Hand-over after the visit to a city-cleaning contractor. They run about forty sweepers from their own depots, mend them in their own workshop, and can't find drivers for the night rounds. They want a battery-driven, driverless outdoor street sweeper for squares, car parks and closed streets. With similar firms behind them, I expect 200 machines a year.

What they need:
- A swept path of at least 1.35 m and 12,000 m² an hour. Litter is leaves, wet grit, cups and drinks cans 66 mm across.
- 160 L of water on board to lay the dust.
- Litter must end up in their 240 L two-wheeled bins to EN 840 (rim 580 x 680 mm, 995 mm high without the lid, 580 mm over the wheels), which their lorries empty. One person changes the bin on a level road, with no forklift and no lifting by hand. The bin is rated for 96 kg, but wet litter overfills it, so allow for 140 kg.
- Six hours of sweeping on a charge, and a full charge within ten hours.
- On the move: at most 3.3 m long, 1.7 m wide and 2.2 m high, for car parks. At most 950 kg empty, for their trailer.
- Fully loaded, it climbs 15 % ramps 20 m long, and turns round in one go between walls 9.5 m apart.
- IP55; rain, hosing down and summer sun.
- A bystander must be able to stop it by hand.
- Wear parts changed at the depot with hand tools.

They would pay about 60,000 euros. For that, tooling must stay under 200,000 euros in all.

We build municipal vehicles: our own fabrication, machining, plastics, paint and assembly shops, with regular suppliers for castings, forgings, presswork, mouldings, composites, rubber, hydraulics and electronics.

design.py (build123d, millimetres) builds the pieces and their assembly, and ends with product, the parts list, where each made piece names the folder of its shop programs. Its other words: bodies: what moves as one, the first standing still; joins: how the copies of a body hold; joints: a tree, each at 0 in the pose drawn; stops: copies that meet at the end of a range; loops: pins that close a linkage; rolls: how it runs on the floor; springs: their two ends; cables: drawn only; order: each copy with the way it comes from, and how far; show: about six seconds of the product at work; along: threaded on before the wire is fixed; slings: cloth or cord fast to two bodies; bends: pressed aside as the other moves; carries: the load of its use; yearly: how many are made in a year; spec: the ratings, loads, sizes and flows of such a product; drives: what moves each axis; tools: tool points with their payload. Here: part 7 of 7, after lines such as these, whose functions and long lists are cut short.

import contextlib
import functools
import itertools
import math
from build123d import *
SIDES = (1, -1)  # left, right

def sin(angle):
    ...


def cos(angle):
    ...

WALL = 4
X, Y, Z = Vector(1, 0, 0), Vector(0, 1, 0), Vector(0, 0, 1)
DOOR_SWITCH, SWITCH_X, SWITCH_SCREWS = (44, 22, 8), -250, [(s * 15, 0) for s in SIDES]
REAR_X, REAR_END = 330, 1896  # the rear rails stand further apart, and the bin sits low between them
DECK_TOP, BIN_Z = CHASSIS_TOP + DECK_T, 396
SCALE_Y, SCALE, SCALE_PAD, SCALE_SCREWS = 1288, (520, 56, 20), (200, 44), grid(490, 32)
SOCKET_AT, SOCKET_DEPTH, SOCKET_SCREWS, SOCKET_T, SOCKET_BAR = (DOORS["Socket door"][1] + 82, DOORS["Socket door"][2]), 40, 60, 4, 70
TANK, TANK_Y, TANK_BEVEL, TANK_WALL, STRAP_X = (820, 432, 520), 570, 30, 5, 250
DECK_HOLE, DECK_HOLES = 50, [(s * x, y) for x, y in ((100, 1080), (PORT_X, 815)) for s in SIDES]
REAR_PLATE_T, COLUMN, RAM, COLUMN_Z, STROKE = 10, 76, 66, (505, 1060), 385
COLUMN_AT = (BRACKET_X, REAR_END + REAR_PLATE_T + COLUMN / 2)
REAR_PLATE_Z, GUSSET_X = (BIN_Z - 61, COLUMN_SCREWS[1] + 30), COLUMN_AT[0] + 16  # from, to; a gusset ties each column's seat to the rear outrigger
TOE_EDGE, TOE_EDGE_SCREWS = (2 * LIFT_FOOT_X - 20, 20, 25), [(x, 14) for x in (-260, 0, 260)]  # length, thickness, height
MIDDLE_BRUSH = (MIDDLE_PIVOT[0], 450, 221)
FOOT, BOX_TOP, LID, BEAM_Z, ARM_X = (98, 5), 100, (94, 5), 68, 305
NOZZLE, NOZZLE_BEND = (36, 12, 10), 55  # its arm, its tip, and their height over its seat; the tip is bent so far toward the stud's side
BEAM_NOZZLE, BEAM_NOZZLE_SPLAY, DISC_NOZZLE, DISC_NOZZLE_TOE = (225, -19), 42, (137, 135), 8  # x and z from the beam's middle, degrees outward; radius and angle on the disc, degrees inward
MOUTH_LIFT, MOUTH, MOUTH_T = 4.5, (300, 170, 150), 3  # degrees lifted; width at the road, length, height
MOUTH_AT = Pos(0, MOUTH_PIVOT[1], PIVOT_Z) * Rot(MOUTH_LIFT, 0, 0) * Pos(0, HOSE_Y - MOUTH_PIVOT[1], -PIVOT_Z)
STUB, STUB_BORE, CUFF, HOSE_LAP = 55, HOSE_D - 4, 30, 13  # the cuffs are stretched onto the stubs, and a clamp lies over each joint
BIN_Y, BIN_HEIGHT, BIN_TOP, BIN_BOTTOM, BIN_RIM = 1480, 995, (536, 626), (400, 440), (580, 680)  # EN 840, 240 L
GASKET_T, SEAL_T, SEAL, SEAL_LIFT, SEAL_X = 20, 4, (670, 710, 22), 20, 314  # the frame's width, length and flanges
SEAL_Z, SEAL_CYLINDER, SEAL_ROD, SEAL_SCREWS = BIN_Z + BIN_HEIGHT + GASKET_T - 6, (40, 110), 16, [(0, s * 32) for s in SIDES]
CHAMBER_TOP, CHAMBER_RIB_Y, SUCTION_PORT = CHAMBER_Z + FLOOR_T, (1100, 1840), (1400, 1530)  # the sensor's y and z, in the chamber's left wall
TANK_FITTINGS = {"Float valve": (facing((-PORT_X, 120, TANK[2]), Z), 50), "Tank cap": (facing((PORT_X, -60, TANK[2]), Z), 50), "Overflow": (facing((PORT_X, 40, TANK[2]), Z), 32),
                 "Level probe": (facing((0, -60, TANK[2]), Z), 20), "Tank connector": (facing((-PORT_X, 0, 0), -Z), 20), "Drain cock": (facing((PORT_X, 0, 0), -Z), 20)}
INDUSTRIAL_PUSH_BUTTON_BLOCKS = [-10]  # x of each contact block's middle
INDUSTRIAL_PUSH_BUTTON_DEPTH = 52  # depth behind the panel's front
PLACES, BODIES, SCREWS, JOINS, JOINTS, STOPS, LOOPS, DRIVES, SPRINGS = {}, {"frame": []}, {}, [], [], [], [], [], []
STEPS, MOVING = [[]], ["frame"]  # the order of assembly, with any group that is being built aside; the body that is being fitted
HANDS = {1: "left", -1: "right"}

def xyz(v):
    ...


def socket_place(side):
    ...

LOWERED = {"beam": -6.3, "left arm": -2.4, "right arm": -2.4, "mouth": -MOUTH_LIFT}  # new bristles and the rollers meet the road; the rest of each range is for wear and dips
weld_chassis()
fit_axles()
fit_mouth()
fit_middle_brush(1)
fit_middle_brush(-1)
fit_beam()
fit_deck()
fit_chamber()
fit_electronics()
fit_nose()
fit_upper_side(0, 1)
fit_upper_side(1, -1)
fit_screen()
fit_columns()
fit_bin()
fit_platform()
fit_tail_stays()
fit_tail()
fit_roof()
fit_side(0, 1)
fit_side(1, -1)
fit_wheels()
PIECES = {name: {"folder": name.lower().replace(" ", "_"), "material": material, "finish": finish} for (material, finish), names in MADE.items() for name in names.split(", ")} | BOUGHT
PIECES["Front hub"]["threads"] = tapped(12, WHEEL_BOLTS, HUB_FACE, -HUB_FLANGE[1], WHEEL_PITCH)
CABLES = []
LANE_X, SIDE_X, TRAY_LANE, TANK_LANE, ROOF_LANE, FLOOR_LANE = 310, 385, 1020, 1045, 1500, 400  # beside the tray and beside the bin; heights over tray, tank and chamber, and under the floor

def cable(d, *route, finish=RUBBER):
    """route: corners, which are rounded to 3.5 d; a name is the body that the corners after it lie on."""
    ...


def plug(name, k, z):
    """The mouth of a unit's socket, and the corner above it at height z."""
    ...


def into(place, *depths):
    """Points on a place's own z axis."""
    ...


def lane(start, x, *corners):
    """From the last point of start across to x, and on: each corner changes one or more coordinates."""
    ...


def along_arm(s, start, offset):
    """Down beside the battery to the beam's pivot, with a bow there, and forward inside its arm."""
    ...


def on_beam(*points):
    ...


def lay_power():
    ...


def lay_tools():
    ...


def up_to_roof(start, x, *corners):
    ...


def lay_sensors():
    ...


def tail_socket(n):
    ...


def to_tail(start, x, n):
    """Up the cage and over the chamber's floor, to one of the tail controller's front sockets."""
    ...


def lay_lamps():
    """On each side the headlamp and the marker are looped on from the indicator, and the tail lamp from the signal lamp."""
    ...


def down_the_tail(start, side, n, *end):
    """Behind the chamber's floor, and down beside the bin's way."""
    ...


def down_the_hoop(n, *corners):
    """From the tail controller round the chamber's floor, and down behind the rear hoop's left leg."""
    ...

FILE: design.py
def lay_tail():
    studs = lambda name, k=0, under=0: into(PLACES[name][k], -36 - under, -14 - under)
    probe = Pos(0, TANK_Y, DECK_TOP) * TANK_FITTINGS["Level probe"][0]
    for n, (d, start) in enumerate(((9, plug("Fuse box", 1, TANK_LANE + 80)), (6, plug("Logic converter", 3, TANK_LANE + 90)), (5, plug("Power box", 11, TANK_LANE + 97)), (4, into(probe, 16, 110)))):
        cable(d, *to_tail(start, SIDE_X + 16 - 12 * n, (14, 17, 16, 15)[n]))
    for k, s in enumerate(SIDES):
        head, high = Vector(s * COLUMN_AT[0], COLUMN_AT[1] - COLUMN / 2, COLUMN_Z[1] - 40), CHAMBER_TOP + SEAL_CYLINDER[1] - 15
        cable(7, *down_the_tail(tail_socket(k), s, 0, Vector(s * 306, 1860, 1080), head - Y * 46, head))
        cable(4, *down_the_tail(tail_socket(3 + k), s, 1, Vector(s * 314, 1920, 1090), Vector(s * 314, 1994, 1000), *studs("Signal lamp", 1 - k)))
        cable(5, *lane(tail_socket(10 - k), 288, *[{"y": 1868}, {"x": s * SEAL_X}] * (s < 0), {"x": s * SEAL_X, "y": BIN_Y + 60, "z": high}, {"y": BIN_Y + SEAL_CYLINDER[0] / 2}))
    cable(4, *down_the_tail(tail_socket(2), 1, 2, *studs("Sounder")))
    cable(4, *lane(tail_socket(5), 295, {"y": 1872}, {"x": -SWITCH_X}), *into(PLACES["Door switch"][0], 45, DOOR_SWITCH[2]))
    cable(6, *down_the_tail(up_to_roof(plug("Router", 6, TANK_LANE + 104), SIDE_X + 28, {"y": 1760}, {"z": ROOF_LANE + 45, "y": 1800}), 1, 3, *studs("Rear lidar", 0, WALL + 1)))
    cable(4, *lane(tail_socket(11), 345, {"y": 1540}, {"y": SUCTION_PORT[0] + 30, "z": SUCTION_PORT[1]}), *into(PLACES["Suction sensor"][0], 72, 44))
    up, down, enabling = (into(place * Pos(INDUSTRIAL_PUSH_BUTTON_BLOCKS[0], 0, 0), -90, -INDUSTRIAL_PUSH_BUTTON_DEPTH) for place in PLACES["Lift button"])
    cable(5, *down_the_hoop(6, {"z": up[0].Z + 70}), *up)
    cable(4, *up[::-1], *down)
    cable(4, *down[::-1], *enabling)
    cable(4, *down_the_hoop(7, {"z": 700}, {"x": 440}, {"z": FLOOR_LANE - 30}, {"x": 350, "y": REAR_END, "z": REAR_PLATE_Z[0] - TOE_EDGE[2] / 2}, {"x": TOE_EDGE[0] / 2}))
    cable(4, *down_the_hoop(8, {"z": 700}, {"x": 446}, {"z": FLOOR_LANE - 30}, {"x": 365}, {"y": 1885}, {"x": 240}, {"y": 1750, "z": 352}, {"y": 1680}, {"y": 1620, "z": 383}, {"y": SCALE_Y + SCALE[1] / 2}))


def lay_water():
    filler, outlet, overflow = (Pos(0, TANK_Y, DECK_TOP) * TANK_FITTINGS[name][0] for name in ("Float valve", "Tank connector", "Overflow"))
    inlet = into(socket_place(-1), -SOCKET_DEPTH - 30, -SOCKET_DEPTH - 100)
    cable(13, *inlet, (-SIDE_X + 20, 1500, 900), (-SIDE_X + 20, 900, 1090), *into(filler, 115, 34), finish="blue plastic")
    cable(13, *into(outlet, 24, 95), (*DECK_HOLES[3], DECK_TOP - 95), (*DECK_HOLES[3], 700), *plug("Pump", 0, 700)[::-1], finish="blue plastic")
    cable(29, *into(overflow, 24, 135), (*DECK_HOLES[2], DECK_TOP + TANK[2] + 135), (*DECK_HOLES[2], FLOOR_LANE), finish="blue plastic")
    feed = lambda n, x, z: lane(plug("Pump", n, z), x, {"y": 830, "z": z + 60}, {"z": TANK_LANE - 25}, {"y": 200})
    for k, s in enumerate(SIDES):
        front, middle = (PLACES["Nozzle"][n + k] * Pos(0, 0, NOZZLE[2]) * Rot(90, 0, 0) for n in (2, 0))
        cable(8, *along_arm(s, feed(2 + k, -240 + 15 * k, 700), -10), *on_beam((s * 150, 100, BEAM_Z + 25)), *into(front, 62, 18), finish="blue plastic")
        x, y, z = MIDDLE_BRUSH
        rim = [(s * (x - DISC_NOZZLE[0] * cos(angle)), y + DISC_NOZZLE[0] * sin(angle), z + NOZZLE[2]) for angle in (65, 35, 5)]  # it lies round the guard disc
        cable(8, *lane(feed(4 + k, -216 + 9 * k, 715), s * 400, {"y": 255, "z": 800}, {"z": FLOOR_LANE}, {"y": 640}, {"y": 660, "z": 300}), f"{HANDS[s]} arm", *rim, *into(middle, 45, 18), finish="blue plastic")


lay_power()
lay_tools()
lay_sensors()
lay_lamps()
lay_tail()
lay_water()

# A brush is lowered until it floats on its bristles and its spring. The mouth's actuator runs right out, and the mouth rides on its rollers, with 80 mm of rise left.
BRUSHES = [f"{hand} {row} brush" for hand in HANDS.values() for row in ("front", "middle")]


def sweeping(seconds, way, rack, lifts):
    return {**{name: 700 * seconds for name in BRUSHES}, "fan": 1800 * seconds, "roll": way, "steering": rack, **lifts, **{name + " float": 0 for name in lifts}}


product = {
    "name": "Driverless street sweeper",
    "yearly": 200,
    "pieces": PIECES,
    "bodies": BODIES,
    "joins": JOINS,
    "joints": JOINTS,
    "stops": STOPS,
    "loops": LOOPS,
    "drives": DRIVES,
    "rolls": {"along": xyz(-Y), "wheels": [[f"{hand} {end} wheel", f"Tyre-{k + 1}"] for k, (end, hand) in enumerate(itertools.product(("front", "rear"), HANDS.values()))]},
    "springs": SPRINGS,
    "slings": [["Hose-1", "frame", "mouth"], ["Bellows-1", "frame", "seal"]],
    "bends": [["Bin gasket-1", "Bin-1"], ["Hatch gasket-1", "Hatch-1"]],
    # Rails: 48 V 300 A from the battery (51.2 V, 460 Ah) through the power box (main fuse, precharge, contactor): 272 A with every drive at its peak.
    # 24 V 62 A from the converter, behind the contactor, by 10 mm2 cores (16 mm) to the fuse box beside it: 40 A and 6 mm2 (11 mm) to the sweeping controller, which draws 32 A at most;
    # 20 A and 2.5 mm2 (9 mm) to the tail controller's bridges, which draw 16 A while the brushes stand.
    # 24 V from the logic converter, ahead of the contactor, which limits at 12 A; 1.5 mm2 cores: computer, router, sensors, all lamps, and the tail controller's logic, 8.5 A.
    # A jammed brush or a stop doesn't reach them: in a stop the lamps stay lit, and the tail controller flashes all indicators.
    # Any of the four stop buttons (two channels, in series, 5 mm cables) opens the safety relay in the power box, which drops the contactor: all drives lose power and the spring brake closes.
    # Traction motor, 200 A for a minute on a steep ramp, 150 A at most from the battery: traction controller, 16 mm2 cores in 19 and 21 mm cables; its encoder and spring brake, 6 mm. Drum brakes: two lines from the brake actuator (48 V, 7 mm).
    # Fan motor, 80 A peak: fan controller, 10 mm2 cores in 16 and 17 mm cables. Steering motor and angle sensor: its own driver, 48 V and CAN in one 7 mm cable. Charging socket, 63 A: 10 mm2 cores, 16 mm.
    # Brush motors, 4 x 5 A (12 A jammed): Q1 to Q4 of the sweeping controller, 6 mm. Lift actuators, 4 x 1.5 A, with end switches inside: its bridges, which limit at 2.4 A, 5 mm.
    # Pump with valve, shaker and kerb sensor: its other outputs, 4 and 5 mm; each plug has its fuse. Its CAN comes from the computer.
    # Columns, 2 x 7 A, 7 mm; seal cylinders, 2 x 1 A, 5 mm; front and rear lamps, sounder, level probe, bin scale and suction sensor, 4 and 5 mm: tail controller.
    # Door switch, the lift's three buttons and safety edge, 4 and 5 mm: its safe inputs. With the tail door open, only lift and seal move, and only while two buttons are held:
    # the computer can't start the lift. Going down, the columns' current is limited to what they need to run, and a rise in it stops them.
    # Lidars: Ethernet and 24 V from the router, 6 mm. Cameras, stereo camera and antennas: computer, 4 and 5 mm. CAN runs with the 48 V leads from the power box.
    "cables": CABLES,
    "order": STEPS[0],
    "show": [{"move": sweeping(1.8, 0, 0, LOWERED), "light": True, "seconds": 1.8},
             {"move": sweeping(2.8, 500, 45, LOWERED), "seconds": 1, "steady": True},
             {"move": sweeping(4.3, 1300, -45, LOWERED), "seconds": 1.5, "steady": True},
             {"move": sweeping(6.1, 1700, 0, dict.fromkeys(LOWERED, 0)), "seconds": 1.8}],
    "carries": [{"on": ["Tank-1"], "newtons": 1570}, {"on": ["Bin-1"], "newtons": 1370}],
    "tools": [{"on": "Tank-1", "at": [0, TANK_Y, DECK_TOP + TANK[2] / 2], "payload_kg": 160}, {"on": "Bin-1", "at": [0, BIN_Y, BIN_Z + BIN_HEIGHT / 2], "payload_kg": 140}],
    "spec": {"grams": 800000, "volts": 48, "watts": 3500, "ip": 55, "run_hours": 6,
             "flows": [{"of": "air", "bar": 0.025, "in": xyz((MOUTH_AT * Pos(0, 0, MOUTH[2] + STUB / 2)).position), "out": [0, BIN_Y, BIN_Z + BIN_HEIGHT - 100], "bore": 120}]},
}
